Hi, we need a self-powered cargo trailer for bicycle couriers. They want to take pallet goods into streets where vans are banned, and no rider can drag that weight. So the trailer has to drive, brake and steer itself behind the bike, following the rider through its drawbar. In steady riding the rider should feel no more than 50 N from it, in any direction.

It carries 300 kg on one Euro pallet, 800 x 1200 mm, loaded from the rear onto a floor no higher than 350 mm. Top speed is 25 km/h, and it must climb 8 percent fully laden. I want 30 km on the flat per charge, and then fresh energy within a couple of minutes, with the pallet still aboard. Keep it under 1.3 m wide with the wheels straight, 2.5 m long without the drawbar, and 200 kg empty. Its outermost wheel should turn within a 2.5 m radius. It hitches to a bicycle's 10 mm rear axle, and the bike may fall over while hitched. Our depots charge 48 V, and driving and steering together stay within 3.4 kW. Expect kerbs, potholes and rain all year, so IP54.

If it comes loose or loses power, it must stop by itself and hold on that 8 percent slope. Someone standing on either side must be able to stop it. One person must still be able to move a dead trailer, and steer it. We'll build 30 a year. It's a mid-priced work machine: cost matters, but a breakdown in the street costs the customer more.

The designer's answer:

**What the street and the pallet ask**

I estimate 150 kg empty and take 170 to be safe, so 470 kg laden. The pallet stands towards the rear, which puts about 1.4 kN on each rear wheel and 0.9 kN on each front one. The structure must bear 2 g with 300 kg aboard, 500 N of pull, 200 N at the hitch against the metal stops, and the steering servo's peak torque. The 8 percent climb needs 470 x 9.81 x 0.08 = 369 N, plus about 46 N of rolling drag: 415 N.

**Decisions**

1. **Four wheels, with the pallet low between them.** A single axle would use the bicycle as its third support: 300 kg standing 100 mm off the axle, with the hitch 2 m ahead, puts 2943 x 0.1 / 2 = 147 N on the rider. A flat bed above the wheels must clear 508 mm rear tyres and over 80 mm of travel, so its floor would be above 590 mm. Between two walls, the floor's top lies at 281 mm. The bay is 840 mm wide, or 831 between the rear pivots' bolt heads, which leaves the pallet 15 mm a side.

2. **Walls that carry load.** Each is 80 mm thick: two 2 mm skins of 5052-H32, riveted to folded channels. The 76 mm between them houses rear-arm pivots, dampers and leads. A welded tube frame with cladding would need that depth too, and its cladding would carry nothing. A notch in each wall gives reach to the load from the side.

3. **A welded floor frame under 9 mm plywood.** At 2 g, the most loaded 30 x 50 x 2 cross beam takes 5.9 kN x 348/1200 = 1.7 kN over 780 mm, or about 43 MPa at its middle screw hole, where 6063-T6 yields at about 170. A 50 x 50 x 4 axle beam runs on into both walls. The rear wheels stand 90 mm outboard of the rails, so 2.8 kN x 90 mm puts about 25 MPa into it, and the pallet's load adds some 15; beside welds, 6061-T6 keeps about 115.

4. **Hub motors in the steered front wheels.** The inner wheel steers 70 degrees, too much for the joint of a driven shaft. Two motors of 60 N m give 120 / 0.263 = 456 N. At 25 km/h that is 1.58 kW each; with the 0.2 kW servo, 3.36 kW. Rear motors would have more grip, but their heavy leads would have to run the trailer's length. In front, the climb asks for a friction of at least 415 / 1800 = 0.23, and more under a tall load. This stays open: if the wheels slip on a wet slope, the rear ones need motors too. Each motor axle is held on both sides: by a steel upright inboard, and by a steel plate outboard that takes the torque.

5. **One servo, one lever, two tie rods.** A servo per wheel would need the two kept in step. The lever turns the inner wheel 70 degrees and the outer 46, so the outer wheel runs at 1350 / sin 46 + 55 = 1.93 m. Turning on the spot takes an estimated 25 N m per king pin, or about 55 N m at the lever straight ahead and 70 near full lock; the servo gives 57 rated and 150 peak. With a wheel against a kerb I estimate up to 2.4 kN in a tie rod. The servo's shelf is therefore 5 mm thick, with its front folded up into a web that ties it to the tray.

6. **Independent suspension.** In front, double wishbones hold the upright low beside the wheel and higher up than the tyre. At mid-travel the tie rods lie at the wishbones' slope, so bumps hardly steer. A 31 mm damper on the upper wishbone gives 31 x 262/188 = 43 mm at the wheel. At the rear, welded aluminium arms pivot inside the walls. A rigid rear axle would rise into the floor.

7. **A drawbar that measures.** A rod slides 25 mm each way between two springs, about 4 N/mm together, so 50 N is 12 mm of signal. A load cell in a rigid bar would give the trailer no travel in which to react. Each spring is fitted 30 mm short, so neither goes slack. The 28 x 3 tube is bent round the bicycle's rear wheel. With 200 N at the hitch it sees about 160 MPa at its cord hole, twist included, against 240 for 6061-T6; the hole's notch isn't in this, so fatigue is still to be worked out. The yaw stop's 16 mm pin takes 200 x 1.4 / 0.052 = 5.4 kN. A hoop behind the nose's skirt stops a raised, swung bar before it hits the plastic.

8. **Energy just behind the front axle.** Two 48 V, 20 Ah packs drop through the deck into docks. Under the floor there are only 222 mm to the road, too little for them. At 100 N on the level, air drag included, and 70 percent efficiency, 1.92 kWh gives about 48 km.

9. **Safe when anything opens.** Two stop buttons, a breakaway switch and the release knob's contact are in series with the main contactor's coil. Opening any of them cuts the drives, and springs apply all four disc brakes, unless someone holds the hand lever. For a dead trailer, the knob frees the servo's brake, and a plunger couples the steering lever to the drawbar: 65 degrees of bar to the right give 50 at the lever, and 45 to the left about 34. The discs have a hand lever of their own, without a lock. If the knob, which locks when pulled, freed them too, nothing would hold a laden trailer on the 8 percent slope against 369 - 46 = 323 N except the person moving it. When the hand lever is let go, the springs brake: 323 x 0.263 / 4 = 21 N m a disc, or about 330 N on each pad at 80 mm and a friction of 0.4. The lever's Bowden cable is wound on a reel in the bulkhead, whose rim keeps the load off the lever. Its 2.5 m reach over the deck to the drawbar's end, some 2.2 m away.

**Making thirty a year**

- Sheet pieces: laser-cut, dressed at the edges and folded, with no press tools. Rivets join coated sheets without heat.
- Floor frame: sawn tube, TIG-welded. The holes for the sheets' rivets are drilled through the sheets afterwards, and a 1 mm shim beside each inner arm plate takes up welding error.
- Nose: vacuum-formed ABS front with 3 degrees of draft, plus flat routed sides. In one piece it would be some 860 mm deep; the front alone is under 360.
- Shoulders, lamp housings and board cover: sintered PA12.
- Upper wishbones, pivot brackets and the drawbar's swing arm, slider and guides: milled aluminium. Pitch pin, shafts and axle sleeves: turned.
- Bought: motor wheels, rear wheels, tyres, servo, dampers, calipers, brake unit, packs, controllers, rod ends, bearings and coupling. The tyres are rated at 140 kg front and 170 kg rear, against 92 and 143.

**Leads and hoses**

- Motor leads and front hoses have a loop for full lock and are clipped to the uprights.
- Rear hoses run under the floor; tail-lamp leads run inside the walls.
- Stop-loop plugs are of another series than the lamps', so the two cannot be swapped.

**Order of assembly and service**

1. Weld the floor frame; add bulkhead, spine, towers, servo and gussets.
2. Fit tray, electrics, inner skins and damper bridge.
3. Fit front corners and guard, then close the walls.
4. Fit rear arms and wheels through the arches.
5. Fit floor, nose, board cover, deck and packs; then the drawbar.

For the electrics, the packs come out and the unscrewed deck slides rearward over the empty bay. With nose, guard and tie rods off, servo, shelf and lever draw out forwards.

**Check against the brief**

- 300 kg on a Euro pallet: met for the fit, 15 mm clear a side, and for the floor's beams at 2 g; the sums for arms and wishbones aren't shown, and are due before release.
- Floor under 350 mm: met, 281.
- Width under 1.3 m: met, 1143 mm over the rear axle screws. At full lock the front tyres reach about 1.28 m.
- Length under 2.5 m: met, about 2.2 m with the lashing eyes.
- Under 200 kg empty: 150 to 170 kg estimated; to be weighed.
- 25 km/h: met on the level, where 100 N takes 0.69 kW.
- 3.4 kW: not shown. Rated output is 3.36 kW, and losses come on top, so the board must limit the total draw; that isn't in the model yet.
- 8 percent climb: the motors' force is met at low speed, as 456 - 369 leaves 87 N for a rolling drag of about 46; grip on a wet road is to be tested.
- 30 km: 48 estimated; to be tested.
- Swap with the pallet aboard: met; the time is to be tested.
- Turning within 2.5 m: met, 1.93.
- 50 N at the rider: to be tested, as it depends on the control.
- 10 mm axle, falling bicycle: the bracket fits and the coupling turns about three axes; the fall is to be tested.
- 48 V: met. IP54, kerbs and potholes: to be tested.
- Stopping and holding on 8 percent: to be tested; holding takes 21 N m a disc.
- Stop from either side: met, by a button on each wall; while someone holds the hand lever, the discs brake only once it is let go.
- Moving it dead: provided for, with the discs free only while the hand lever is held; the effort, and that the discs close when it is let go, are to be tested.
- Cost: not costed; the parts need quotes for 30 a year.
- Breakdowns: no service life is shown; bearings and welds come first.

**Weak spots still open**

- Beyond 30 degrees of yaw, the guard limits how far the bar can rise; whether that is enough for a ramp taken in a turn must be worked out.
- Forcing the bar against its pitch stop puts about 17 kN on a 12 mm pin: 17 x 36 / 8 = 77 N m, or some 450 MPa. Annealed 303 yields at about half that, so the pin must be of hardened 42CrMo4; this then needs a test.
- Steering on the spot near full lock needs more than the servo's rated torque, and at peak torque its mount may sway by several millimetres. The servo's heating and a stiffer shelf have to be calculated.
- The brake resistors take 2.1 kW for three minutes and 1.2 kW lastingly, where a laden 8 percent descent returns 1.8; beyond that the discs work, and their heating is still to be tested.
- The shoulders and the lamp housings run out to slivers of about 0.4 mm, which may chip; their edges must be drawn thicker.

design.py (build123d, millimetres) builds the pieces and their assembly, and ends with product, the parts list, where each made piece names the folder of its shop programs. Part 1 of 5:

FILE: design.py
"""A self-powered cargo trailer. +x is the vehicle's left, +y its rear; the front axle lies at y = 0."""

import math
from collections import defaultdict
from contextlib import contextmanager
from functools import cache

from build123d import *


# Sections are sized for 2 g with 300 kg aboard, for the servo's peak torque, for 500 N of pull, and for 200 N at the hitch against the metal stops.
PRESS, SMALL_PRESS = 0.03, 0.02  # holes for pressed pins are reamed so much under

# ---- Pose
STEER_POSE, YAW_POSE = -15, -33
STEER_LOCK, PITCH_LOCK = 51.5, 25  # hard stops; the controller steers to 50.7
YAW_LOCKS = (-65, 45)  # towed straight, the bent bar holds the swing arm 18 deg to the right

# ---- Side walls: two riveted skins on folded channels
HALF, WALL, SKIN, FLANGE, RIVET_IN = 500, 80, 2, 30, 18
BAY, WALL_X, CHANNEL = HALF - WALL, HALF - WALL / 2, WALL - 2 * SKIN
TOP, REAR, WALL_FRONT, SKIN_FRONT, CAP_FRONT = 1000, 1700, -150, 260, 228
NOTCH_FRONT, NOTCH_REAR, NOTCH_LOW, NOTCH_R = 410, 850, 500, 100
SILL_FRONT, SILL_REAR, SILL_LOW, SILL_SEAM, SILL_WEB = 305, 1070, 222, 352, 316
SILL_MID, SILL_BEAM = (SILL_FRONT + SILL_REAR) / 2, SILL_REAR - SILL_FRONT - 2 * FLANGE - 4
ARCH_R, ARCH_Z, TAIL_LOW, TAIL_R = 289, 426, 285, 45  # at full bump the tyre stays 10 off the arch
ARCH_Y = SILL_REAR + ARCH_R
HOUSE_R, HOUSE_ANGLE, HOUSE_LEAD = ARCH_R + 4, 145, 20
POST_TOP, TAIL_POST_LOW, LINER_FLANGE, PANEL_REAR = 400, 335, 50, 296
STIFFENER_Y, STIFFENER_Z, STIFFENER = 600, 453, 320
RIVET_D, RIVET_HOLE = 4.8, 5.1  # 4.96 once coated
STOP_Y, STOP_HOLE, STOP_DISC, STOP_DISC_T = 272, 22.5, 60, 1  # the 22 mm panel hole of IEC 60947-5-1

# ---- Floor, for a Euro pallet of 800 x 1200
BEAM, BEAM_H, BEAM_WALL, FLOOR = 30, 50, 2, 9
AXLE_BEAM_Y, AXLE_WALL, AXLE_HALF = 990, 4, HALF - 8  # a square tube that runs on into both walls and carries the rear arms
BEAM_Z, FLOOR_Z = SILL_LOW + BEAM_H / 2, SILL_LOW + BEAM_H
FRONT_BEAM_Y, REAR_BEAM_Y = NOTCH_FRONT + BEAM / 2, REAR - BEAM / 2
BEAM_YS = [FRONT_BEAM_Y, (FRONT_BEAM_Y + AXLE_BEAM_Y) / 2, AXLE_BEAM_Y, (AXLE_BEAM_Y + REAR_BEAM_Y) / 2, REAR_BEAM_Y]
RAILS = {"Front rail": (NOTCH_FRONT, AXLE_BEAM_Y - BEAM_H / 2, 110), "Rear rail": (AXLE_BEAM_Y + BEAM_H / 2, REAR, 140)}  # from, to, rivet pitch
LASHING_BLOCK, EYE_ROOM = (45, 25, 45), 27  # the eyes stand ahead of the pallet and behind the floor
FRONT_LASHING = (BAY - BEAM - LASHING_BLOCK[0] / 2, NOTCH_FRONT + BEAM + LASHING_BLOCK[1] / 2)
FLOOR_SCREW_XS, FLOOR_PILOT, FLOOR_HOLE, FLOOR_SINK = (-300, 0, 300), 3.8, 5.5, (10, 4)

# ---- Front compartment
DECK_Z, DECK_RAIL_REAR, SHELF_END = 891, NOTCH_FRONT - 6, NOTCH_FRONT - FLANGE - 4  # the deck's gasket lies at DECK_Z
DECK_RAIL_MID = (WALL_FRONT + DECK_RAIL_REAR) / 2
RAIL_SCREWS = [(s * (BAY - RIVET_IN), DECK_RAIL_MID + y) for s in (1, -1) for y in (-235, 0, 235)]
BAY_FRONT_SCREWS, BULKHEAD_SCREWS = ([(x, y) for x in (-270, -90, 90, 270)] for y in (WALL_FRONT - SKIN + RIVET_IN, NOTCH_FRONT - RIVET_IN))
DECK_SCREWS = RAIL_SCREWS + BAY_FRONT_SCREWS + BULKHEAD_SCREWS  # all round the gasket
BEARER_X, BEARER_Y, BEARER_H, BEARER_LIP, BEARER_GROMMET_Y = 332, -330, 45, 280, -205  # under the deck's overhang
BEARER_SCREWS = [(x, BEARER_Y + SKIN - RIVET_IN) for x in (-130, 130)] + [(s * (BEARER_X - RIVET_IN), -250) for s in (1, -1)]
DECK_EDGE = [(0, -413), (150, -401), (275, -368), (372, -315), (BAY - 1, -272)]
TRAY_Z, BRIDGE_W, BRIDGE_H, THICK = 670, 80, 46, 3
BRIDGE_END, BRIDGE_END_T, BRIDGE_END_Z, BRIDGE_TAPER = (128, 58), 5, 832, (35, 30)
BRIDGE_BOLTS = [(y, BRIDGE_END_Z + z) for y in (-52, 52) for z in (-17, 17)]
PACK_X, PACK_Y, PACK, PACK_CAP = 150, 180, (170, 210), (8, 6)  # cap: overhang, height
PACK_HOLE, COLLAR_H, COLLAR_WALL = (PACK[0] + 4, PACK[1] + 4, 12), 8, 8
DRAINS, DRAIN_HOLE = [(s * x, y) for s in (1, -1) for x, y in ((370, -120), (250, 300))], 12
DOCK, DOCK_TOWER = (150, 190, 12), (100, 60, 50)
DOCK_SCREWS = [(x, y) for x in (-30, 30) for y in (-60, 60)]
PANEL_PARTS, PANEL_Z, PANEL_DEEP = {"Main switch": 265, "Charge socket": 315, "Release knob": 365}, 845, 48  # in the bulkhead, in reach through the left notch
LEVER_REEL, REEL_R, REEL_HIGH = (175, 825), 60, 45  # x, z beside them; it stays under the deck, which slides out over it
BOARD_AT, BOARD, BOARD_T, STANDOFF = (0, -75), (130, 90), 1.6, 8
COVER_WALL, COVER_HIGH, COVER_EAR, COVER_RIM, COVER_ROOM, LED_AT = 2.5, 30, 76, 4, (BOARD[0] + 4, BOARD[1] + 4), (-13, -10)
GASKET_W, GASKET_T, GASKET_FITTED = 6, 3, 2
CLIP_REACH, CLIP_RISE, HOSE_X, HOSE_CLIP_Z, TOWER_CLIP, LEAD_BOW = 13, 8, 370, 470, (100, 297), 45
MOTOR_LEAD, LARGE_CLIP, CROWN_CLIP = 13, (17, 10), (52, 13)
BOARD_HOLES = [(x, y) for x in (-60, 0, 60) for y in (-40, 40)]
PLUGS = {"Supply": (-25, -36), "Release": (9, -36), "Contactor": (26, -36), "Breakaway": (43, -36), "Yaw sensor": (-36, 36), "Servo": (-15, 36), "Brake unit": (15, 36), "Travel sensor": (36, 36),
         **{f"{name} {side}": (s * 56, y) for s, side in ((1, "left"), (-1, "right")) for name, y in (("Controller", 26), ("Stop", 9), ("Tail lamp", -8), ("Head lamps", -24))}}
PLUG_HOLES = {3: 10, 4: 14, 5: 14}  # by the lead's size: each passes its finished JST XH, JST VH or Micro-Fit plug
# Units on the tray: place, length, width, height
TRAY_UNITS = {"Motor controller": ([(340, 260), (-340, 260)], 170, 95, 50), "Contactor": ([(152, -85)], 70, 120, 60),
              "Fuse box": ([(280, -85)], 70, 120, 45), "Converter": ([(-190, -85)], 70, 70, 32), "Brake chopper": ([(0, 190)], 130, 80, 45)}
EAR = 9
RESISTOR, RESISTOR_AT, RESISTOR_RISE, RESISTOR_LEAD_X = (230, 50, 80), (240, 355), 8, 150  # in the air stream behind each front wheel
TRAY_GROMMETS = [(0, 45), (270, 120), (-270, 120), (0, 345), *[(s * RESISTOR_LEAD_X, RESISTOR_AT[1]) for s in (1, -1)]]
WALL_GROMMET, LAMP_GROMMET, GROMMET_HOLE = (330, 740), (100, 780), 30
DAMPER_HOLE = 70

NOSE_WALL, NOSE_HALF, NOSE_DRAFT, NOSE_LOW, NOSE_TOP = 4, 507, 1.05, 372, 990
NOSE_SEAM, FRONT_DRAFT, NOSE_STRAP, STRAP_Z = -90, 3, (50, 210), 735
NOSE_XS, NOSE_STEPS, DRAFT_SHARES = (0, 150, 275, 372, 440, 481), (0, 3, 5.6, 7.8, 9.4, 10.6, 11.5), (0, 0, 0, 0, 0.3, 0.8)
NOSE_ROWS = [  # z, then y at each of NOSE_XS, then y where the flat side begins
    (340, -449, -446, -439, -428, -413, -393, -357), (405, -446, -442, -433, -420, -402, -378, -338),
    (470, -438, -433, -422, -404, -380, -348, -302), (535, -422, -415, -401, -378, -346, -306, -254),
    (600, -397, -388, -369, -340, -299, -246, -188), (665, -372, -363, -339, -302, -254, -194, -130),
    (730, -386, -376, -349, -309, -256, -194, -128), (795, -412, -402, -373, -330, -275, -210, -142),
    (860, -426, -415, -385, -338, -278, -206, -135), (925, -413, -400, -367, -312, -230, -130, -45),
    (990, -380, -364, -322, -252, -144, -20, 80), (1055, -335, -315, -262, -175, -44, 100, 210)]
FRONT_ARCH = [(-302, NOSE_LOW), (-250, 492), (-184, 566), (-91, 614), (40, 626), (187, 572), (268, 472), (310, NOSE_LOW)]
SCOOP = [(-135, 872), (-73, 875), (23, 895), (122, 937), (199, 966), (SKIN_FRONT, 974)]
NOSE_SCREWS, NOSE_HOLE, NOSE_SPACER, NOSE_SLEEVE = [(368, z) for z in (395, 660, 925)], 8, 2, 4.4
SHOULDER_ROWS = [(WALL_FRONT, 436, 879), (-75, 438, 885), (0, 442, 903), (75, 448, 932), (150, 456, 971), (CAP_FRONT - 0.3, 466, TOP)]  # y, x of the upper crease, z of the outer one
SHOULDER_WALL, SHOULDER_LIP, SHOULDER_GAP = 3, 34, 3.2
BUFFER_AT, BUFFER_T = (-75, 863), 4  # steadies the nose on each shoulder
LAMP_WINDOW, LAMP_CUP, LAMP_D, LAMP_LONG, HOUSING_DEEP = 33, 26, 18, 14, 48
LAMPS = [(421 + 22.5 * k, y, 808 - 30 * abs(k)) for k, y in zip(range(-2, 3), (-302, -295, -283, -247, -200))]
STRIPS, STRIP_W, STRIP_DEEP = [((349, 892), (412, 892)), ((423, 893), (420, 931))], 6.2, 10
STRIP_BACKS = (-335, -246)

# ---- Guard: a black hoop behind the skirt and 22 below its edge, which stops the drawbar short of the nose when it is swung aside and raised
GUARD_D, GUARD_WALL, GUARD_Z, GUARD_BEND_R = 28, 3, 364, 70
GUARD_Y, GUARD_KNEE, GUARD_HALF, GUARD_SWEEP, GUARD_END = -416, 240, 463, 9, -302
STAY_EDGE, STAY_FLANGE = [(-386, 390), (-125, 800)], 22
STAY_BOLTS = [(-100, 775), (-100, 712), (55, 712)]

# ---- Spine and tower
SPINE_W, SPINE_H, SPINE_T, SPINE_TOP, SPINE_FRONT, FACE_T = 160, 80, 4, 234, -168, 5
SPINE_LOW, SPINE_REAR = SPINE_TOP - SPINE_H, NOTCH_FRONT - SKIN
BLOCK_XS, BLOCK_ZS = (-44, 0, 44), (170, 196)
DOUBLER, DOUBLER_AT = (80, 60), (-90, 194)  # inside each flange, between the lower brackets
TOWER_FRONT, TOWER_WAIST, SHELF_Z = -125, 70, 430
SHELF_T, SHELF_BEND_R, SHELF_FRONT, SHELF_REAR, SHELF_FLANGE, SHELF_SCREW_IN, SHELF_WEB_ZS = 5, 6.5, -114, 55, 40, 27, (475, 595)
SERVO_Z = SHELF_Z + SHELF_T
GUSSET_FRONT, GUSSET_TIP, GUSSET_FLANGE = 170, (385, 320), 60  # clear of the steered tyre
BRAKE_Y, BRAKE_UNIT, SPINE_HOLE_Y, STRUT_D = 75, (170, 125, 72), 230, 20
BRACKET_W, BRACKET_BASE, BRACKET_REACH, BRACKET_SPAN, BRACKET_HOLES, BRACKET_R = 34, 10, 44, (-16, 48), (-4, 34), 14

# ---- Rod ends for M10 bolts, with shanks as ISO 12240-4: M10 on the tie rods, and M14 with reducing bushes on the wishbones
BALL_W, BALL_NECK, ROD_END_OUT, LARGE_END_OUT = 20, 13, 33, 38
ROD_ENDS = {10: (22, 30, 10, 48), 14: (25.4, 36, 13.5, 60)}  # ball, head, ring width, centre to tip
KING_BALL, KING_RING, KING_RING_W, KING_LIP = 29, 35, 12, 30  # wide-angle 17 x 35 x 20 of ISO 12240-1, series G; it carries the corner's load, and tilts 10 of its 19 deg
CIRCLIP_GROOVE, CIRCLIP_T = (37, 1.6), 1.5  # DIN 472
CUP_D, CUP_RIM, CUP_H, CUP_FLOOR, CUP_BORE = 23, (36, 2), 9, 2.5, 18.5
GAP = BALL_W + 0.2

# ---- Front axle
KINGPIN_X, FRONT_R, FRONT_OFFSET, FRONT_TYRE = 385, 263, 55, 60
UPRIGHT, UPRIGHT_WALL, UPRIGHT_X, UPRIGHT_LOW, UPRIGHT_TOP = (30, 40), 2.5, -25, 168, 562
LUG, CROWN_T, TAB_T, STEERING_ARM_T, POST_D, POST_LONG, POST_SPIGOT = 8, 6, 8, 12, 18, 24, 14
SLEEVE_D, SLEEVE_HEAD, AXLE_SPIGOT = 24.8, 33, 20
LOWER_Z, UPPER_Z = UPRIGHT_LOW - LUG - POST_LONG - BALL_W / 2, UPRIGHT_TOP + CROWN_T + POST_LONG + BALL_W / 2
WISHBONE_RISE, LOWER_YS, UPPER_YS = 44, (-151, -31), (-80, 80)
LOWER_X, UPPER_X = SPINE_W / 2 + BRACKET_REACH, SPINE_W / 2 + THICK + BRACKET_REACH
LOWER_L, UPPER_L = math.hypot(KINGPIN_X - LOWER_X, WISHBONE_RISE), math.hypot(KINGPIN_X - UPPER_X, WISHBONE_RISE)
BOSS, BOSS_LONG, BOX_T, WEB_U = 20, 40, 2, 62
NECK = BOSS / 2 + BOX_T
FRONT_EDGE = [(LARGE_END_OUT, LOWER_YS[0] - NECK), (120, LOWER_YS[0] - NECK), (208, -NECK), (LOWER_L - LARGE_END_OUT, -NECK)]
REAR_EDGE = [(LOWER_L - LARGE_END_OUT, NECK), (208, NECK), (96, 45), (58, LOWER_YS[1] + NECK), (LARGE_END_OUT, LOWER_YS[1] + NECK)]
UPPER_T, UPPER_NECK, DAMPER_U = 25, 48, 188
CARRIER_X, CARRIER_R = 108, 38
RIB, RIB_LONG, RIB_RIVETS = (20, 14), 230, [(-12, 35 * k) for k in range(-3, 4)]
CARRIER_EDGE = [(-CARRIER_R, -8), (-136, 262), (-62, 303), (92, 303), (CARRIER_R, -8)]  # about the axle
CROWN_SCREWS = [(84, y) for y in (-40, 0, 40)]
HUB_BOLTS = [(22 * math.cos(math.radians(a)), 22 * math.sin(math.radians(a))) for a in range(0, 360, 60)]  # six on a 44 circle, as ISO disc mounts

# ---- Wheels on 406 rims (ISO 5775), brakes, dampers
BEAD_R, RIM_R, SPOKES = 203, 188, 36
FRONT_LACING, REAR_LACING = (99, 26, 16, 2.6), (26, 20, 50, 2)  # flange radius, flange offset, lead angle, wire
DISC_D, DISC_T, CALIPER_R, CALIPER_OUT, CALIPER_TURN = 180, 2, 92, 111, 42
# IS 2000 brake mount: two M6 along the axle, 51 apart and 49.7 and 87.3 from it, in a face 4 outside the hub's end; the disc's seat lies 10.5 inside that end
CALIPER_HOLES, DROPOUT, DISC_SEAT, CALIPER_EAR, SUNK_HEAD = [(26.9, -41.8), (77.9, -39.4)], 4, 10.5, 10, 2.24 * 6
DISC_OUT = DROPOUT + DISC_SEAT - DISC_T / 2
DAMPER_EYES, DAMPER_BUMP, SPRING_SEAT = 183, 31, 36  # fully out when unladen; 300 kg push the front ones in by 6 and the rear ones by 14

# ---- Rear arms, in u (pivot to axle) and v (up)
REAR_X, REAR_Y, REAR_R, REAR_TYRE, REAR_HUB = 495, 1350, 254, 52, 100
ARM_L, ARM_ANGLE, ARM_T, YOKE_U, YOKE_V, YOKE_KNEE, CHEEK_X = 370, 28, 12, 92, (-56, 105), 486, 478
INNER_LEG_X, OUTER_LEG_X = REAR_X - (REAR_HUB + ARM_T) / 2 - DROPOUT, REAR_X + (REAR_HUB + ARM_T) / 2
PIVOT = (REAR_Y - ARM_L * math.cos(math.radians(ARM_ANGLE)), REAR_R + ARM_L * math.sin(math.radians(ARM_ANGLE)))
ARM_KNEE = (-88, 72)
ARM_EYE, PIVOT_TUBE, PIVOT_D, BUSH_D, BUSH_LONG, BUSH_FLANGE = (-150, 35), 36, 20, 23, 20, 1.5
JOURNAL = PIVOT_D - 0.1  # a polymer bush closes to 19.99 when it is pressed in
PIVOT_BUSH_LONG, PIVOT_JOURNAL = 21.5, PIVOT_D - 0.03  # wrapped bushes to ISO 3547 on an f7 shaft; a 0.4 g bend asks 36 of their 140 MPa
ARM_PLATE_T, OUTER_PLATE_T, ARM_PLATE_FRONT, ARM_PLATE_TOP, AXLE_HOLE = 4, 12, 856, 560, 12.2
SHIM_T, SHIM_SLOTS, SHIM_SLOT = 1, [(912, 390), (968, 380)], 20  # the frame is welded with a spacer of SKIN + SHIM_T between rails and arm plates
ARM_ROOM = CHANNEL - SHIM_T - ARM_PLATE_T - OUTER_PLATE_T
YOKE_HOSE = (INNER_LEG_X + 19, YOKE_V[1] - 20)
PIVOT_LONG, ARM_MID = CHEEK_X - INNER_LEG_X + ARM_T, (CHEEK_X + INNER_LEG_X) / 2
SPACER_BORE, EYE_SPACER, EYE_PIN = 10.2, (PIVOT_LONG - 2 * ARM_T - GAP) / 2, 55
FOOT_BLOCK, FOOT_RISE = (40, ARM_ROOM, 38), 24

# ---- Steering: the tie rods cross, one over the lever and one under it, which turns the inner wheel 70 deg and the outer 46.
# Both fall at the wishbones' slope, so that bumps don't steer. For this the right outer ball stands over its arm, not under it
SERVO_Y, LEVER_PIN, LEVER_Z, LEVER_T, LEVER_HUB, LEVER_SPIGOT, SERVO_SHAFT = -20, (40, -140), 358, 10, 36, 30, 20
KEY, KEYWAY = 6, 2.8  # DIN 6885
SERVO_SCREWS = [(x, y) for x in (-25, 25) for y in (-25, 25)]
STEER_STOP_R, STOP_ARM_T, STOP_ARM_Z, STOP_PLATE_T = 58, 12, 402, 8
ARM_PIN, TIE_DROP, TIE_D = (8, -124), 58, 14
TIE_INNER_Z = {1: LEVER_Z - BALL_W / 2, -1: LEVER_Z + LEVER_T + POST_LONG + BALL_W / 2}
TIE_PLAN = math.hypot(KINGPIN_X + ARM_PIN[0] + LEVER_PIN[0], ARM_PIN[1] - SERVO_Y - LEVER_PIN[1])
TIE_LONG = round(math.hypot(TIE_PLAN, TIE_DROP) - 2 * ROD_END_OUT, 1)
# Without power, a plunger in the lever's tongue drops into a groove on the swing arm, and the drawbar steers: its 65 deg give 50 at the lever
TOW_R, TOW_PIN, TOW_STROKE, TOW_THREAD, TOW_NECK = 285, 10, 12, 16, 22
TOW_GROOVE, TOW_REACH, TOW_ROOM = (TOW_PIN + 0.4, TOW_STROKE), 43, 22

# ---- Drawbar; x runs forward from the yaw axis
YAW_Y, YAW_FLANGE, YAW_BODY, YAW_LONG, YAW_LIP, YAW_SCREW_R, YAW_BEARINGS = -100, 84, 54, 77, 5, 35, 53
YAW_PLATE_T, STOP_PIN, STOP_PIN_LONG, STOP_R = 8, 16, 40, 52
YAW_TOP, YAW_TIP, YAW_SENSOR_PITCH, BEARING_W = SPINE_TOP + YAW_PLATE_T + YAW_LIP, 4 - YAW_LONG, 48, 15
YAW_SCREWS = [(YAW_SCREW_R * math.sin(math.radians(a)), YAW_SCREW_R * math.cos(math.radians(a))) for a in (70, -70, 135, -135)]
SWING_Z, SWING_T, SWING_SCREWS = 259, 15, [(x, y) for x in (-14, 14) for y in (-14, 14)]
BAR_Z, GUIDE_XS, GUIDE_T, GUIDE_W, GUIDE_SCREW = 300, (50, 240), 20, 36, 11
SLIDER_X, SLIDER_T, TONGUE, STROKE = sum(GUIDE_XS) / 2, 15, 12, 25
SENSE_SPRING, SENSE_WIRE, SENSE_COILS, SENSE_FREE = 30, 2.5, 8, 106
SENSE_FITTED = SLIDER_X - GUIDE_XS[0] - (SLIDER_T + GUIDE_T) / 2 - BUSH_FLANGE
TRAVEL_SENSOR_Y, TRAVEL_SENSOR_PITCH, TRAVEL_SENSOR = 27, 96, (110, 14, 16)  # the breakaway switch lies opposite
ROLLER_Y, ROLLER_D, ROLLER_W, ROLLER_STUD, ROLLER_SHANK = 59, 19, 11, 20, 10  # cam followers KR 19: a plain 8 h7 shank, then M8
ROLLER_SEAT = (8.02, ROLLER_SHANK + 0.5)
ROLLER_Z, ARCH_ROOF = SWING_Z + SWING_T + ROLLER_D / 2 + 0.1, SWING_Z + SWING_T + TRAVEL_SENSOR[2] + 2
ROD_START, ROD_HEAD_X, PITCH_X, ROD_HEAD, ROD_NOSE, ROD_FLATS, PITCH_PIN = 10, 279, 315, 32, 18, 24, 12
CHEEK_T, CHEEK_W, CHEEK_LONG, CHEEK_SCREWS, SPIGOT_FLATS = 6, 36, 92, (36, 57, 78), 24.4
SPIGOT_START = ROD_NOSE / math.cos(math.radians(PITCH_LOCK))
TUBE_D, TUBE_WALL, TUBE_START, SPIGOT_END, LOCK_PIN_X = 28, 3, 136, 195, 150
TUBE_STRAIGHT, TUBE_BEND, TUBE_BEND_R, TUBE_TAIL = 620, 70, 120, 330
LOCK_HOLE, MAGNET_SEAT, CROSS_HOLE, CORD_IN, CORD_OUT, PULL_PIN = 6.2, (6.1, 3), 5 - SMALL_PRESS, 215, 55, 10
TIP_SEAT = (MAGNET_SEAT[0], 1)  # the angle magnet stands out of the steel
PLUG_LONG, PLUG_PIN, FORK_REACH, FORK_H, SWIVEL_REACH, BAIL_WIRE, BAIL_GRIP = 40, 32, 40, 30, 60, 2, 0.1
BAIL_ZS = (3, BAIL_GRIP - TUBE_D - BAIL_WIRE / 2)
TUBE_REACH = TUBE_START + TUBE_STRAIGHT + TUBE_BEND_R * math.sin(math.radians(TUBE_BEND))
HITCH_REACH = TUBE_REACH + (TUBE_TAIL + FORK_REACH) * math.cos(math.radians(TUBE_BEND)) + TUBE_D / 2
PITCH_POSE = math.degrees(math.asin(BAR_Z / math.hypot(HITCH_REACH, FORK_H / 2)) - math.atan2(FORK_H / 2, HITCH_REACH))

# ---- Rivet patterns in the walls, as (y, z)
SILL_RIVET_YS = [SILL_MID + 44 * (k - 7.5) for k in range(16)]
SILL_CHANNEL_YS = [y for y in SILL_RIVET_YS if y < ARM_PLATE_FRONT]
SILL_ROWS = (SILL_LOW - SKIN + RIVET_IN, SILL_WEB - RIVET_IN)
RAIL_RIVET_YS = {name: [(start + end) / 2 + k * pitch for k in range(-2, 3)] for name, (start, end, pitch) in RAILS.items()}
RAIL_RIVETS = [(y, SILL_LOW + RIVET_IN) for ys in RAIL_RIVET_YS.values() for y in ys]
POST_RIVETS = [(SILL_FRONT + RIVET_IN, z) for z in (238, 268, 298, 328, 364)]
END_RIVETS = [(SILL_REAR - RIVET_IN, z) for z in (238, 268, 298)]
SILL_INNER_RIVETS = [(y, SILL_ROWS[1]) for y in SILL_CHANNEL_YS[::3]] + POST_RIVETS[2::2] + END_RIVETS[2:]
# Through sill plate and outer skin: into the sill's channels, into the outer arm plate, and into nothing more
SILL_RIVETS = [(y, SILL_ROWS[0]) for y in SILL_RIVET_YS] + [(y, SILL_ROWS[1]) for y in SILL_CHANNEL_YS] + POST_RIVETS[:-1] + END_RIVETS
SILL_PLATE_RIVETS = [(y, SILL_ROWS[1]) for y in SILL_RIVET_YS if y > ARM_PLATE_FRONT] + [(872, 268), (895, 268)]
LAP_RIVETS = [(y, 260) for y in (357, 396, 412, 460, 612, 763, 845)] + [(845, 326)]
SPLASH_ZS = (288, 318, 348, 378)
LINER_ZS, LINER_YS = [TOP - RIVET_IN - 109 * k for k in range(5)], (NOTCH_REAR + RIVET_IN, NOTCH_REAR + LINER_FLANGE - 12)
SHARED_RIVETS = [(NOTCH_FRONT - RIVET_IN, z) for z in LINER_ZS[1:4]]  # the first also holds the deck rail, the others the bulkhead
LINER_RIVETS = (SHARED_RIVETS + [(y, LINER_ZS[0]) for y in (NOTCH_FRONT - RIVET_IN, LINER_YS[0])] + [(y, z) for y in LINER_YS for z in LINER_ZS[1:4]]
                + [(y, NOTCH_LOW - RIVET_IN) for y in (535, 598, 662, 725)])
CAP_RIVETS = [(y, TOP - RIVET_IN) for y in range(955, 1640, 135)]
FRONT_CAP_RIVETS = [(y, TOP - RIVET_IN) for y in (280, 320, 360)]
PANEL_RIVETS = [(240, TOP - RIVET_IN), FRONT_CAP_RIVETS[0]]
TAIL_RIVETS = [(REAR - RIVET_IN, z) for z in range(382, TOP, 150)]
STIFFENER_RIVETS = [(STIFFENER_Y + k * 135, STIFFENER_Z - RIVET_IN) for k in (-1, 0, 1)]
ARM_TOP_RIVETS = [(y, LINER_ZS[-1]) for y in LINER_YS]
ARM_PLATE_RIVETS = ARM_TOP_RIVETS + [(y, SILL_ROWS[1]) for y in (880, 950, 1020)] + [(875, 400), (875, 465), (945, 440), (985, 350), (1045, 360)]
HOUSE_RIVETS = [(1180, 640), (ARCH_Y, 690), (1526, 640), (1610, 400), (1220, 310)]
SHOULDER_RIVETS = [(y, TOP - RIVET_IN) for y in (-110, 40, 190)]
BULKHEAD_RIVETS = [(NOTCH_FRONT - RIVET_IN, z) for z in (350, 440, 530)]
TRAY_RIVETS = [(y, TRAY_Z + RIVET_IN) for y in range(-120, 380, 115)]
BAY_FRONT_RIVETS = [(WALL_FRONT - SKIN + RIVET_IN, z) for z in (725, 835)]
DECK_RAIL_YS = [DECK_RAIL_MID + y for y in (-265, -85, 85, 265)]
TAIL_LAMP_Z, TAIL_LAMP_PITCH, TAIL_LEAD_Y, TAIL_LEAD_LOW = 760, 90, 345, 465
TAIL_CLIPS = ([(TAIL_LEAD_Y + CLIP_REACH, 580)] + [(y, TAIL_LEAD_LOW + CLIP_REACH) for y in (480, 780)]
              + [(y, TAIL_LAMP_Z + CLIP_REACH) for y in (1000, 1290, 1580)])
STAY_RIVETS = TRAY_RIVETS[:2] + BAY_FRONT_RIVETS[:1]
# The tower's fastenings: in the spine and the shelf (y, z), the tray (y) and the bulkhead (z)
SPINE_RIVETS, GUSSET_BOLTS = [(100, z) for z in (175, 210)], [(y, z) for y in (190, 280, 370) for z in (175, 204)]
GUSSET_RIVET_XS = [HOSE_X - CLIP_REACH - 50 * k for k in range(6)]
DOUBLER_RIVETS = [(DOUBLER_AT[0] + y, DOUBLER_AT[1] + z) for y in (-28, -10) for z in (2, 20)]
SHELF_SCREWS = [(SERVO_Y + y, SHELF_Z + SHELF_SCREW_IN) for y in (-55, 0, 55)] + [(SHELF_FRONT + SHELF_SCREW_IN, z) for z in (495, 575)]
SHELF_TOP_SCREWS = [(x, SHELF_FRONT + SHELF_T - SHELF_SCREW_IN) for x in (-50, 50)]  # through the tray, ahead of the board's cover
TOWER_TOP_YS, TOWER_REAR_ZS, TOWER_RIVET_X = (-40, 60, 300, 360), (300, 405, 510, 615), SPINE_W / 2 + 20
BULKHEAD_XS = (-350, -210, -45, 45, 210, 350)
BEARER_RIVETS = [(x, z) for x in (BULKHEAD_XS[0], BULKHEAD_XS[-1]) for z in (780, 845, 870)]  # and the tray's outer two


# ================================================================ Modelling aids
MIN_Z, MAX_Z = (Align.CENTER, Align.CENTER, Align.MIN), (Align.CENTER, Align.CENTER, Align.MAX)
X, Y, Z = Vector(1, 0, 0), Vector(0, 1, 0), Vector(0, 0, 1)
PITCH = {3: 0.5, 4: 0.7, 5: 0.8, 6: 1, 8: 1.25, 10: 1.5, 12: 1.75, 14: 2, 16: 1.5}  # M16 is fine


def at(point, z_dir=Z, x_dir=None):
    """The place at a point whose z axis runs along z_dir."""
    return Location(Plane(point, x_dir=x_dir, z_dir=z_dir))


def turned(point, degrees):
    a = math.radians(degrees)
    return point[0] * math.cos(a) - point[1] * math.sin(a), point[0] * math.sin(a) + point[1] * math.cos(a)


def holes(plane, points, d, depth=None):
    """Holes in the piece being built, at points of a plane: right through, or to a depth behind the plane."""
    with Locations(*[plane.location * Pos(*p) for p in points]):
        Cylinder(d / 2, depth or 2 * REAR + 100, align=MAX_Z if depth else Align.CENTER, mode=Mode.SUBTRACT)


def tapped(plane, points, d, depth):
    """Blind threads, with the tap drill's hole running on below them."""
    pitch = PITCH[d]
    holes(plane, points, d, depth)
    holes(plane, points, round(d - pitch, 1), depth + 3 * pitch)


def turn_profile(points, mode=Mode.ADD):
    """Revolves an outline of (radius, z) about z, in the piece being built."""
    revolve(Face(Wire.make_polygon([(r, 0, z) for r, z in points])), Axis.Z, mode=mode)


def flange(a, b, out, up, height, t, angle=90, inside=None):
    """An edge flange from a to b, on the face that it bends toward. Its inside radius is t unless given; height is over all."""
    a, b, inside = Vector(a), Vector(b), inside or t
    ray = lambda deg: out * math.sin(math.radians(deg)) - up * math.cos(math.radians(deg))
    inner, outer = ([a + up * inside + ray(angle * k / 2) * r for k in range(3)] for r in (inside, inside + t))
    leg = ray(angle + 90) * (height - inside - t)
    corners = [outer[2], outer[2] + leg, inner[2] + leg, inner[2]]
    edges = [Edge.make_three_point_arc(*outer), *map(Edge.make_line, corners, corners[1:]), Edge.make_three_point_arc(*inner), Edge.make_line(inner[0], outer[0])]
    return Solid.extrude(Face(Wire(edges)), b - a)


def folded(points, t, inside=None):
    """The section of a strip that follows a line of points, lies t thick on its left, and bends with an inside radius of t unless given."""
    line, inside = [Vector(*p) for p in points], inside or t
    lefts = [Z.cross((b - a).normalized()) for a, b in zip(line, line[1:])]
    pairs = list(zip(lefts[:1] + lefts, lefts + lefts[-1:]))
    other = [p + (m + n) * (t / (1 + m.dot(n))) for p, (m, n) in zip(line, pairs)]
    face = Face(Wire.make_polygon(line + other[::-1]))
    for p, q, (m, n) in list(zip(line, other, pairs))[1:-1]:
        for corner, radius in zip((p, q) if m.cross(n).Z > 0 else (q, p), (inside + t, inside)):
            face = face.fillet_2d(radius, [face.vertices().sort_by_distance(corner)[0]])
    return face


def rounded(points, radius):
    """A polygon with round corners; a third number in a point is that corner's own radius."""
    face = Face(Wire.make_polygon([p[:2] for p in points]))
    for p in points:
        if r := p[2] if len(p) > 2 else radius:
            face = face.fillet_2d(r, [face.vertices().sort_by_distance(p[:2])[0]])
    return face if face.normal_at().Z > 0 else -face


def belt(circles):
    """The outline of a belt drawn round circles (x, y, radius), listed anticlockwise; radius 0 is a sharp corner."""
    normals = []
    for (x0, y0, r0), (x1, y1, r1) in zip(circles, circles[1:] + circles[:1]):
        normals.append(math.atan2(y1 - y0, x1 - x0) - math.acos((r0 - r1) / math.hypot(x1 - x0, y1 - y0)))
    point = lambda k, a: Vector(circles[k][0] + circles[k][2] * math.cos(a), circles[k][1] + circles[k][2] * math.sin(a))
    edges = []
    for k, (arrive, leave) in enumerate(zip(normals[-1:] + normals, normals)):
        if circles[k][2]:
            edges.append(Edge.make_three_point_arc(point(k, arrive), point(k, arrive + (leave - arrive) % math.tau / 2), point(k, leave)))
        edges.append(Edge.make_line(point(k, leave), point((k + 1) % len(circles), leave)))
    return Face(Wire(edges))


def wall_channel(a, b, up, start=0, end=0, deep=FLANGE):
    """A channel that fits between the skins. Its web runs from a to b, (y, z) on its outer face; the flanges stop short by start and end."""
    a, b = Vector(0, *a), Vector(0, *b)
    way, web = (b - a).normalized(), CHANNEL / 2 - 2 * SKIN
    plate = Solid.extrude(Face(Wire.make_polygon([a - X * web, a + X * web, b + X * web, b - X * web])), up * SKIN)
    return [plate, *[flange(a + way * start + up * SKIN + out * web, b - way * end + up * SKIN + out * web, out, up, deep, SKIN) for out in (X, -X)]]


def on_arm(u, v):
    """Where a point of the rear arm lies, as (y, z)."""
    y, z = turned((u, v), -ARM_ANGLE)
    return PIVOT[0] + y, PIVOT[1] + z


REAR_EYE = on_arm(*ARM_EYE)
REAR_FOOT = (REAR_EYE[0], REAR_EYE[1] - DAMPER_EYES)
FRONT_EYE = (UPPER_X + (KINGPIN_X - UPPER_X) * DAMPER_U / UPPER_L, UPPER_Z + WISHBONE_RISE * (1 - DAMPER_U / UPPER_L))  # x, z
BRIDGE_Z = FRONT_EYE[1] + DAMPER_EYES + BRACKET_REACH
DECK_RAIL_RIVETS = [(y, DECK_Z - RIVET_IN) for y in DECK_RAIL_YS[:-1]]
CHANNEL_RIVETS = LINER_RIVETS + CAP_RIVETS + FRONT_CAP_RIVETS + TAIL_RIVETS + STIFFENER_RIVETS
UNIT_SCREWS = {name: [[(x, y + d * (long / 2 + EAR)) for d in (-1, 1)] for x, y in spots] for name, (spots, long, _, _) in TRAY_UNITS.items()}
PACK_SCREWS = [(s * PACK_X + x, PACK_Y + y) for s in (1, -1) for x, y in DOCK_SCREWS]
COVER_SCREWS = [(BOARD_AT[0] + d * COVER_EAR, BOARD_AT[1]) for d in (-1, 1)]
DECK_TOP = DECK_Z + GASKET_FITTED + SKIN
RESISTOR_SCREWS = [(RESISTOR_AT[0] + d * (RESISTOR[0] / 2 + EAR), RESISTOR_AT[1]) for d in (-1, 1)]
BRAKE_SCREWS = [(0, BRAKE_Y + d * (BRAKE_UNIT[0] / 2 + EAR)) for d in (-1, 1)]


# ================================================================ Nose
def nose_side(y):
    return NOSE_HALF - (NOTCH_FRONT - y) * math.tan(math.radians(NOSE_DRAFT))


def front_side(y):
    """The flank of the formed front, which meets the flat side at the seam."""
    return nose_side(NOSE_SEAM) - (NOSE_SEAM - y) * math.tan(math.radians(FRONT_DRAFT))


def nose_row(points, steps, wall, rear):
    """A level outline of the nose: a curve through points on both halves, the two sides and the back."""
    left = [Vector(-p.X, p.Y, p.Z) for p in points[:0:-1]]
    rate, lean = (points[-1] - points[-2]).length / (steps[-1] - steps[-2]), math.tan(math.radians(FRONT_DRAFT))
    front = Edge.make_spline(left + points, [Vector(lean, -1) * rate, Vector(lean, 1) * rate], parameters=[-s for s in steps[:0:-1]] + list(steps), scale=False)
    back = [points[-1], *[Vector(s * (front_side(rear) - wall), rear, left[0].Z) for s in (1, -1)], left[0]]
    return Wire([front, *map(Edge.make_line, back, back[1:])]), front


@cache
def nose_body(wall=0):
    """The nose as a solid; with a wall, the room inside it."""
    zs, *columns = zip(*NOSE_ROWS)
    buttocks = [Edge.make_spline(list(zip(column, zs)), parameters=zs).geom_adaptor() for column in columns]
    levels = [(z, [line.Value(z).X() for line in buttocks]) for z in [zs[0] + (zs[1] - zs[0]) * k / 3 for k in range(3 * len(zs) - 2)]]
    drawn_in = lambda y: [x - share * (nose_side(y) - front_side(y)) for x, share in zip(NOSE_XS, DRAFT_SHARES)] + [front_side(y)]
    rows = [nose_row([Vector(x, y, z) for x, y in zip(drawn_in(ys[-1]), ys)], NOSE_STEPS, 0, NOTCH_FRONT + 40) for z, ys in levels]
    if wall:
        skin = nose_body().faces().sort_by(Axis.Y)[0]
        steps = sorted([*NOSE_STEPS, *[(a + b) / 2 for a, b in zip(NOSE_STEPS, NOSE_STEPS[1:])]])
        for k, (_, front) in enumerate(rows):
            points = [Vector(front.geom_adaptor().Value(s)) for s in steps]
            points = [p - Vector(n.X, n.Y) * (wall / (1 - n.Z**2)) for p, n in zip(points, map(skin.normal_at, points))]
            points[-1].X = front_side(points[-1].Y) - wall
            rows[k] = nose_row(points, steps, wall, NOTCH_FRONT + 50)
    return Solid.make_loft([wire for wire, _ in rows])


def nose_side_cuts():
    """The wheel arch and the scoop, as faces in (y, z)."""
    above, below, behind = NOSE_TOP + 30, NOSE_LOW - 30, NOTCH_FRONT + 30
    with BuildSketch() as cuts:
        with BuildLine():
            Spline(*FRONT_ARCH)
            Polyline(FRONT_ARCH[-1], (FRONT_ARCH[-1][0], below), (FRONT_ARCH[0][0], below), FRONT_ARCH[0])
        make_face()
        with BuildLine():
            Spline(*SCOOP, tangents=[X, X])
            FilletPolyline(SCOOP[0], (WALL_FRONT - 0.5, SCOOP[0][1]), (WALL_FRONT - 0.5, above), radius=6)
            Polyline(SCOOP[-1], (behind, SCOOP[-1][1]), (behind, above), (WALL_FRONT - 0.5, above))
        make_face()
    return cuts.sketch


def lamp_window(play=0):
    """The inverted V round the left lamps, in (x, z)."""
    with BuildSketch() as window:
        for end in (LAMPS[0], LAMPS[-1]):
            SlotArc(Edge.make_line(LAMPS[2][::2], end[::2]), LAMP_WINDOW - 2 * play)
        fillet(window.vertices().sort_by_distance((LAMPS[2][0], LAMPS[1][2]))[0], 8 + play)
    return window.sketch


def strip_slot(k, play=0):
    with BuildSketch() as slot:
        SlotArc(Edge.make_line(*STRIPS[k]), STRIP_W - 2 * play)
    return slot.sketch


def nose_plug(outline, deep):
    """What an outline in (x, z) cuts from the front of the nose, to a depth."""
    return (Solid.extrude((Plane.XZ * outline).face(), Y * -500) & nose_body()).cut(nose_body().moved(Pos(0, deep, 0))).solid()


@cache
def make_nose():
    openings = [Plane.XZ.offset(150) * outline for outline in (lamp_window(), strip_slot(0), strip_slot(1))]
    openings += [outline.mirror(Plane.YZ) for outline in openings]
    cuts = Plane.YZ * nose_side_cuts()
    with BuildPart() as nose:
        add(nose_body())
        with Locations((0, NOSE_SEAM, NOSE_LOW)):
            Box(3 * HALF, 2 * HALF, NOSE_TOP - NOSE_LOW, align=(Align.CENTER, Align.MAX, Align.MIN), mode=Mode.INTERSECT)
        add(nose_body(NOSE_WALL), mode=Mode.SUBTRACT)
        extrude(cuts, HALF + 50, both=True, mode=Mode.SUBTRACT)
        extrude([outline.face() for outline in openings], 300, dir=-Y, mode=Mode.SUBTRACT)
    return nose.part


@cache
def make_nose_side():
    """Flat sheet in (y, z), which serves both sides."""
    cuts, front = nose_side_cuts(), NOSE_SEAM + 0.1
    with BuildPart() as side:
        with BuildSketch():
            with Locations((front, NOSE_LOW)):
                Rectangle(NOTCH_FRONT - front, NOSE_TOP - NOSE_LOW, align=Align.MIN)
            add(cuts, mode=Mode.SUBTRACT)
        extrude(amount=NOSE_WALL / 2, both=True)
        holes(Plane.XY, NOSE_SCREWS, NOSE_HOLE)
    return side.part


@cache
def make_nose_strap():
    # Bonded with methacrylate behind the seam between the nose's front and its side
    with BuildPart() as strap:
        with BuildSketch():
            RectangleRounded(*NOSE_STRAP, 6)
        extrude(amount=NOSE_WALL / 2, both=True)
    return strap.part


def guard_line():
    """The hoop's centre line in plan, from its left end."""
    corner = GUARD_Y + (GUARD_HALF - GUARD_KNEE) * math.tan(math.radians(GUARD_SWEEP))
    half = [(GUARD_HALF, GUARD_END), (GUARD_HALF, corner), (GUARD_KNEE, GUARD_Y)]
    return half + [(-x, y) for x, y in half[::-1]]


@cache
def make_guard():
    line = guard_line()
    with BuildPart() as guard:
        with BuildLine():
            FilletPolyline(*line, radius=GUARD_BEND_R)
        with BuildSketch(Plane((*line[0], 0), z_dir=-Y)):
            Circle(GUARD_D / 2)
            Circle(GUARD_D / 2 - GUARD_WALL, mode=Mode.SUBTRACT)
        sweep()
    return guard.part


@cache
def make_guard_stay_left():
    # Bolted on the inner skin, it reaches down round the wheel's sweep to the hoop. Its inner face lies on x = 0
    (y0, z0), (y1, z1), low, rear = *STAY_EDGE, TRAY_Z + 4, STAY_BOLTS[-1][0] + 20
    bend = guard_line()[1][1] + GUARD_BEND_R * math.tan(math.radians(45 - GUARD_SWEEP / 2))
    skew = math.asin(1 - (GUARD_HALF - BAY - SKIN - THICK / 2) / GUARD_BEND_R)  # the hoop crosses the stay in its bend
    seat, out = bend - GUARD_BEND_R * math.cos(skew), X.cross(Vector(0, y1 - y0, z1 - z0)).normalized()
    outline = rounded([(y0, GUARD_Z, 0), (seat + 42, GUARD_Z), (-110, low, 30), (rear, low), (rear, STAY_BOLTS[-1][1] + 16), (y1 + 30, z1), (y1, z1, 0), (y0, z0, 0)], 6)
    with BuildPart() as stay:
        with BuildSketch(Plane.YZ):
            add(outline)
            with Locations((seat + 0.5, GUARD_Z)):
                SlotOverall(GUARD_D / math.cos(skew) + 3, GUARD_D + 0.1, mode=Mode.SUBTRACT)
        extrude(amount=THICK)
        add(flange((THICK, y0, z0), (THICK, y1, z1), out, X, STAY_FLANGE, THICK))
        holes(Plane.YZ, STAY_BOLTS, 6.6)
        holes(Plane.YZ, STAY_RIVETS, RIVET_HOLE)
    return stay.part


@cache
def make_guard_stay_right():
    return mirror(make_guard_stay_left(), Plane.YZ)


@cache
def make_lamp_housing_left():
    plug = nose_plug(lamp_window(0.2), HOUSING_DEEP)
    with BuildPart() as housing:
        add(plug)
        for x, y, z in LAMPS:
            holes(Plane((x, y, z), z_dir=Y), [(0, 0)], LAMP_CUP, 100)
        holes(Plane.XZ, [p[::2] for p in LAMPS], LAMP_D + 0.3)
    return housing.part


@cache
def make_lamp_housing_right():
    return mirror(make_lamp_housing_left(), Plane.YZ)

def shoulder_section(y, crease, edge, wall):
    x0, x1, lip = BAY + SKIN + wall, min(nose_side(y), front_side(y)) - NOSE_WALL - SHOULDER_GAP - wall, SHOULDER_LIP + 5 * wall
    drop = wall * (0.6 + 0.4 * (edge - SHOULDER_ROWS[0][2]) / (TOP - SHOULDER_ROWS[0][2]))
    return Wire.make_polygon([(x, y, z) for x, z in [(x0, TOP - lip), (x0, TOP - wall), (crease - wall / 2, TOP - wall), (x1, edge - drop), (x1, edge - lip)]])


@cache
def make_shoulder_left():
    """The scooped cover between the nose and the wall's top."""
    (first, *rest, last), wall = SHOULDER_ROWS, SHOULDER_WALL
    room = [(first[0] + wall, *first[1:]), *rest, (last[0] + 1, *last[1:])]
    with BuildPart() as shoulder:
        add(Solid.make_loft([shoulder_section(*row, 0) for row in SHOULDER_ROWS]))
        add(Solid.make_loft([shoulder_section(*row, wall) for row in room]), mode=Mode.SUBTRACT)
        holes(Plane.YZ.offset(BAY + 8), SHOULDER_RIVETS, RIVET_HOLE + 0.2, 10)
    return shoulder.part


@cache
def make_shoulder_right():
    return mirror(make_shoulder_left(), Plane.YZ)


# ================================================================ Walls; each piece is centred on x = 0 and serves both sides
NOTCH = [(NOTCH_REAR, TOP, 1), (NOTCH_REAR, NOTCH_LOW, NOTCH_R), (NOTCH_FRONT, NOTCH_LOW, NOTCH_R), (NOTCH_FRONT, TOP, 1)]


@cache
def make_outer_skin():
    """It runs down behind the sill plate, and so closes the wall's box."""
    low = SILL_LOW - SKIN
    outline = rounded([(SILL_FRONT, low), (SILL_REAR, low), (SILL_REAR, ARCH_Z, 0), (ARCH_Y + ARCH_R, ARCH_Z, 0), (ARCH_Y + ARCH_R, TAIL_LOW), (REAR, TAIL_LOW, TAIL_R), (REAR, TOP),
                       *NOTCH, (SKIN_FRONT, TOP), (SKIN_FRONT, 560, 20), (SILL_FRONT, 450, 20)], 1)
    with BuildPart() as skin:
        with BuildSketch(Plane.YZ):
            add(outline)
            with Locations((ARCH_Y, ARCH_Z)):
                Circle(ARCH_R, mode=Mode.SUBTRACT)
            with Locations((ARCH_Y, ARCH_Z)):
                Rectangle(2 * ARCH_R, 1, align=(Align.CENTER, Align.MAX), mode=Mode.SUBTRACT)
        extrude(amount=SKIN / 2, both=True)
        holes(Plane.YZ, CHANNEL_RIVETS + ARM_TOP_RIVETS + POST_RIVETS[-1:] + SILL_RIVETS + SILL_PLATE_RIVETS + LAP_RIVETS, RIVET_HOLE)
        holes(Plane.YZ, NOSE_SCREWS, 8.7)
    return skin.part


@cache
def make_inner_skin():
    front, rear, top = AXLE_BEAM_Y - BEAM_H / 2 - 5, AXLE_BEAM_Y + BEAM_H / 2 + 5, FLOOR_Z + 5  # round the axle beam and its welds
    outline = rounded([(SILL_FRONT, SILL_LOW), (front, SILL_LOW), (front, top, 6), (rear, top, 6), (rear, SILL_LOW), (REAR, SILL_LOW), (REAR, TOP), *NOTCH,
                       (WALL_FRONT, TOP, 5), (WALL_FRONT, TRAY_Z, 5), (SILL_FRONT, TRAY_Z, 90)], 1)
    rivets = (CHANNEL_RIVETS + ARM_PLATE_RIVETS + SILL_INNER_RIVETS + RAIL_RIVETS + HOUSE_RIVETS + SHOULDER_RIVETS + PANEL_RIVETS[:1]
              + BULKHEAD_RIVETS + TRAY_RIVETS + BAY_FRONT_RIVETS + DECK_RAIL_RIVETS + TAIL_CLIPS)
    with BuildPart() as skin:
        with BuildSketch(Plane.YZ):
            add(outline)
        extrude(amount=SKIN / 2, both=True)
        holes(Plane.YZ, rivets, RIVET_HOLE)
        holes(Plane.YZ, BRIDGE_BOLTS + STAY_BOLTS, 6.6)
        holes(Plane.YZ, [WALL_GROMMET], GROMMET_HOLE)
        holes(Plane.YZ, [PIVOT, REAR_FOOT], 24)  # for the heads of the arm's bolts
    return skin.part


@cache
def make_shoulder_panel():
    """Faces the wall above the deck, and laps over the deck's edge."""
    outline = rounded([(WALL_FRONT, DECK_TOP + 2), (PANEL_REAR, DECK_TOP + 2), (PANEL_REAR, TOP), (WALL_FRONT, TOP, 5)], 1)
    with BuildPart() as panel:
        with BuildSketch(Plane.YZ):
            add(outline)
        extrude(amount=SKIN / 2, both=True)
        holes(Plane.YZ, SHOULDER_RIVETS + PANEL_RIVETS, RIVET_HOLE)
    return panel.part


@cache
def make_sill_plate():
    with BuildPart() as plate:
        with BuildSketch(Plane.YZ):
            with Locations((SILL_MID, SILL_LOW - SKIN)):
                RectangleRounded(SILL_REAR - SILL_FRONT, SILL_SEAM - SILL_LOW + SKIN - 1, 1, align=(Align.CENTER, Align.MIN))
        extrude(amount=SKIN / 2, both=True)
        holes(Plane.YZ, SILL_RIVETS + SILL_PLATE_RIVETS + LAP_RIVETS, RIVET_HOLE)
    return plate.part


@cache
def make_notch_liner():
    low, relief = NOTCH_LOW + NOTCH_R, 4
    corners = [(NOTCH_FRONT + NOTCH_R, low), (NOTCH_REAR - NOTCH_R, low)]
    with BuildPart() as liner:
        with BuildSketch(Plane.YZ) as bends:
            for (y, z), way in zip(corners, (Align.MAX, Align.MIN)):
                with Locations((y, z)):
                    Rectangle(2 * NOTCH_R, 2 * NOTCH_R, align=(way, Align.MAX))
            with BuildSketch(mode=Mode.INTERSECT):
                with Locations(*corners):
                    Circle(NOTCH_R + SKIN)
                    Circle(NOTCH_R, mode=Mode.SUBTRACT)
        extrude(amount=CHANNEL / 2 - 0.3, both=True)
        add(wall_channel((NOTCH_FRONT, low), (NOTCH_FRONT, TOP), -Y, relief))
        add(wall_channel((NOTCH_REAR, low), (NOTCH_REAR, TOP), Y, relief, deep=LINER_FLANGE))
        add(wall_channel((corners[0][0], NOTCH_LOW), (corners[1][0], NOTCH_LOW), -Z, relief, relief))
        holes(Plane.YZ, LINER_RIVETS, RIVET_HOLE)
    return liner.part


@cache
def make_wall_cap():
    with BuildPart() as cap:
        add(wall_channel((NOTCH_REAR + SKIN + 1, TOP), (REAR - SKIN - 1, TOP), -Z, LINER_FLANGE - SKIN, FLANGE - SKIN))
        holes(Plane.YZ, CAP_RIVETS, RIVET_HOLE)
    return cap.part


@cache
def make_front_cap():
    with BuildPart() as cap:
        add(wall_channel((CAP_FRONT, TOP), (NOTCH_FRONT - SKIN - 1, TOP), -Z, 0, FLANGE - SKIN))
        holes(Plane.YZ, FRONT_CAP_RIVETS + PANEL_RIVETS[:1], RIVET_HOLE)
        holes(Plane.XY, [(0, STOP_Y)], STOP_HOLE)
    return cap.part


@cache
def make_tail_post():
    with BuildPart() as post:
        add(wall_channel((REAR, TAIL_POST_LOW), (REAR, TOP), -Y))
        holes(Plane.YZ, TAIL_RIVETS, RIVET_HOLE)
        holes(Plane.XZ, [(0, TAIL_LAMP_Z + d * TAIL_LAMP_PITCH / 2) for d in (-1, 1)], 6.4)
        holes(Plane.XZ, [(0, TAIL_LAMP_Z)], 12)
    return post.part


@cache
def make_sill_post():
    with BuildPart() as post:
        add(wall_channel((SILL_FRONT, SILL_LOW), (SILL_FRONT, POST_TOP - 10), Y))
        holes(Plane.YZ, POST_RIVETS, RIVET_HOLE)
        holes(Plane.XZ, [(0, z) for z in SPLASH_ZS], RIVET_HOLE)
    return post.part


@cache
def make_splash_plate():
    with BuildPart() as plate:
        with BuildSketch(Plane.XZ):
            with Locations((0, SILL_LOW)):
                RectangleRounded(CHANNEL, POST_TOP - SILL_LOW - 8, 2, align=(Align.CENTER, Align.MIN))
        extrude(amount=SKIN)
        holes(Plane.XZ, [(0, z) for z in SPLASH_ZS], RIVET_HOLE)
    return plate.part


@cache
def make_sill_end():
    with BuildPart() as end:
        add(wall_channel((SILL_REAR, SILL_LOW), (SILL_REAR, SILL_WEB - 4), -Y))
        holes(Plane.YZ, END_RIVETS, RIVET_HOLE)
    return end.part


@cache
def make_sill_channel():
    with BuildPart() as channel:
        add(wall_channel((SILL_MID - SILL_BEAM / 2, SILL_WEB), (ARM_PLATE_FRONT - 4, SILL_WEB), -Z))
        holes(Plane.YZ, [(y, SILL_ROWS[1]) for y in SILL_CHANNEL_YS], RIVET_HOLE)
    return channel.part


@cache
def make_sill_angle():
    """The sill's underside, which reaches in under the floor rail; y = 0 is its middle."""
    outside = CHANNEL / 2
    section = folded([(BAY - BEAM + 2 - WALL_X, SILL_LOW - SKIN), (outside, SILL_LOW - SKIN), (outside, SILL_LOW - SKIN + FLANGE)], SKIN)
    with BuildPart() as angle:
        extrude(Plane.XZ * section, SILL_BEAM / 2, both=True)
        holes(Plane.YZ, [(y - SILL_MID, SILL_ROWS[0]) for y in SILL_RIVET_YS], RIVET_HOLE)
        holes(Plane.XY, [(BAY - BEAM / 2 - WALL_X, y - SILL_MID) for y in RAIL_RIVET_YS["Front rail"]], RIVET_HOLE)
    return angle.part


@cache
def make_wall_stiffener():
    with BuildPart() as stiffener:
        add(wall_channel((STIFFENER_Y - STIFFENER / 2, STIFFENER_Z), (STIFFENER_Y + STIFFENER / 2, STIFFENER_Z), -Z))
        holes(Plane.YZ, STIFFENER_RIVETS, RIVET_HOLE)
    return stiffener.part


@cache
def make_house_plate():
    """The black back of the rear wheel house."""
    with BuildPart() as plate:
        with BuildSketch(Plane.YZ):
            with Locations((ARCH_Y, ARCH_Z)):
                Circle(ARCH_R + 14)
                Rectangle(2 * (ARCH_R + 14), ARCH_R, align=(Align.CENTER, Align.MAX))
            with Locations((SILL_REAR + 6, TAIL_LOW)):
                Rectangle(3 * ARCH_R, 3 * ARCH_R, align=Align.MIN, mode=Mode.INTERSECT)
        extrude(amount=SKIN / 2, both=True)
        holes(Plane.YZ, HOUSE_RIVETS, RIVET_HOLE)
    return plate.part


@cache
def make_house_arch():
    """About the arch's centre: rolled over the wheel, and straight down behind it, where the rising arm swings the tyre back."""
    low, lead = TAIL_LOW + 4 - ARCH_Z, Vector(turned((0, HOUSE_LEAD), HOUSE_ANGLE))
    inner, outer = ([Vector(turned((r, 0), HOUSE_ANGLE * k / 2)) for k in range(3)] for r in (HOUSE_R, HOUSE_R + SKIN))
    with BuildPart() as arch:
        with BuildSketch(Plane.YZ):
            with BuildLine():
                ThreePointArc(*inner)
                Polyline(inner[2], inner[2] + lead, outer[2] + lead, outer[2])
                ThreePointArc(*outer)
                Polyline(outer[0], (HOUSE_R + SKIN, low), (HOUSE_R, low), inner[0])
            make_face()
        extrude(amount=(CHANNEL - SKIN - 0.5) / 2, both=True)
    return arch.part


def arm_plate_outline():
    """It straddles the axle beam, and steps round the sill's end."""
    low, front, rear, step = SILL_LOW + FLANGE + 2, AXLE_BEAM_Y - BEAM_H / 2 - 0.1, AXLE_BEAM_Y + BEAM_H / 2 + 0.1, SILL_REAR - FLANGE - 4
    return rounded([(ARM_PLATE_FRONT, low), (front, low, 2), (front, FLOOR_Z, 2), (rear, FLOOR_Z, 2), (rear, low, 2), (step, low), (step, SILL_WEB), (SILL_REAR - 8, SILL_WEB),
                    (SILL_REAR - 8, PIVOT[1] + 25, 25), (LINER_YS[1] + 14, ARM_PLATE_TOP), (ARM_PLATE_FRONT, ARM_PLATE_TOP)], 6)


@cache
def make_arm_plate():
    # The inner of the two that carry the rear arm's pivot and the damper's foot
    outline = arm_plate_outline()
    with BuildPart() as plate:
        with BuildSketch(Plane.YZ):
            add(outline)
        extrude(amount=ARM_PLATE_T / 2, both=True)
        holes(Plane.YZ, ARM_PLATE_RIVETS, RIVET_HOLE)
        holes(Plane.YZ, [PIVOT], AXLE_HOLE)
        holes(Plane.YZ, [REAR_FOOT], 10.1)
    return plate.part


@cache
def make_arm_shim():
    # Chosen to suit, it fills the welding allowance between inner skin and arm plate. Adhesive is injected down its slots
    outline = arm_plate_outline()
    with BuildPart() as shim:
        with BuildSketch(Plane.YZ):
            add(outline)
            with Locations((AXLE_BEAM_Y, FLOOR_Z + 8)):  # above the axle beam's welds
                Rectangle(HALF, HALF, align=(Align.CENTER, Align.MAX), mode=Mode.SUBTRACT)
            for y, z in SHIM_SLOTS:
                add(SlotArc(Edge.make_line((y, z), (y, ARM_PLATE_TOP)), SHIM_SLOT, mode=Mode.PRIVATE), mode=Mode.SUBTRACT)
        extrude(amount=SHIM_T / 2, both=True)
        holes(Plane.YZ, ARM_PLATE_RIVETS, 7)
        holes(Plane.YZ, [PIVOT], 13)
        holes(Plane.YZ, [REAR_FOOT], 11)
    return shim.part


@cache
def make_outer_arm_plate():
    # The pivot's bolt screws into it
    outline = arm_plate_outline()
    with BuildPart() as plate:
        with BuildSketch(Plane.YZ):
            add(outline)
            with Locations((930, 445)):
                Circle(50, mode=Mode.SUBTRACT)
        extrude(amount=OUTER_PLATE_T / 2, both=True)
        holes(Plane.YZ, ARM_TOP_RIVETS + SILL_PLATE_RIVETS, RIVET_HOLE)
        holes(Plane.YZ, [PIVOT], 12)
    return plate.part


# ================================================================ Floor
def box_section(w, h, wall):
    with BuildSketch() as section:
        RectangleRounded(w, h, wall + 0.5)
        RectangleRounded(w - 2 * wall, h - 2 * wall, 0.5, mode=Mode.SUBTRACT)
    return section.sketch
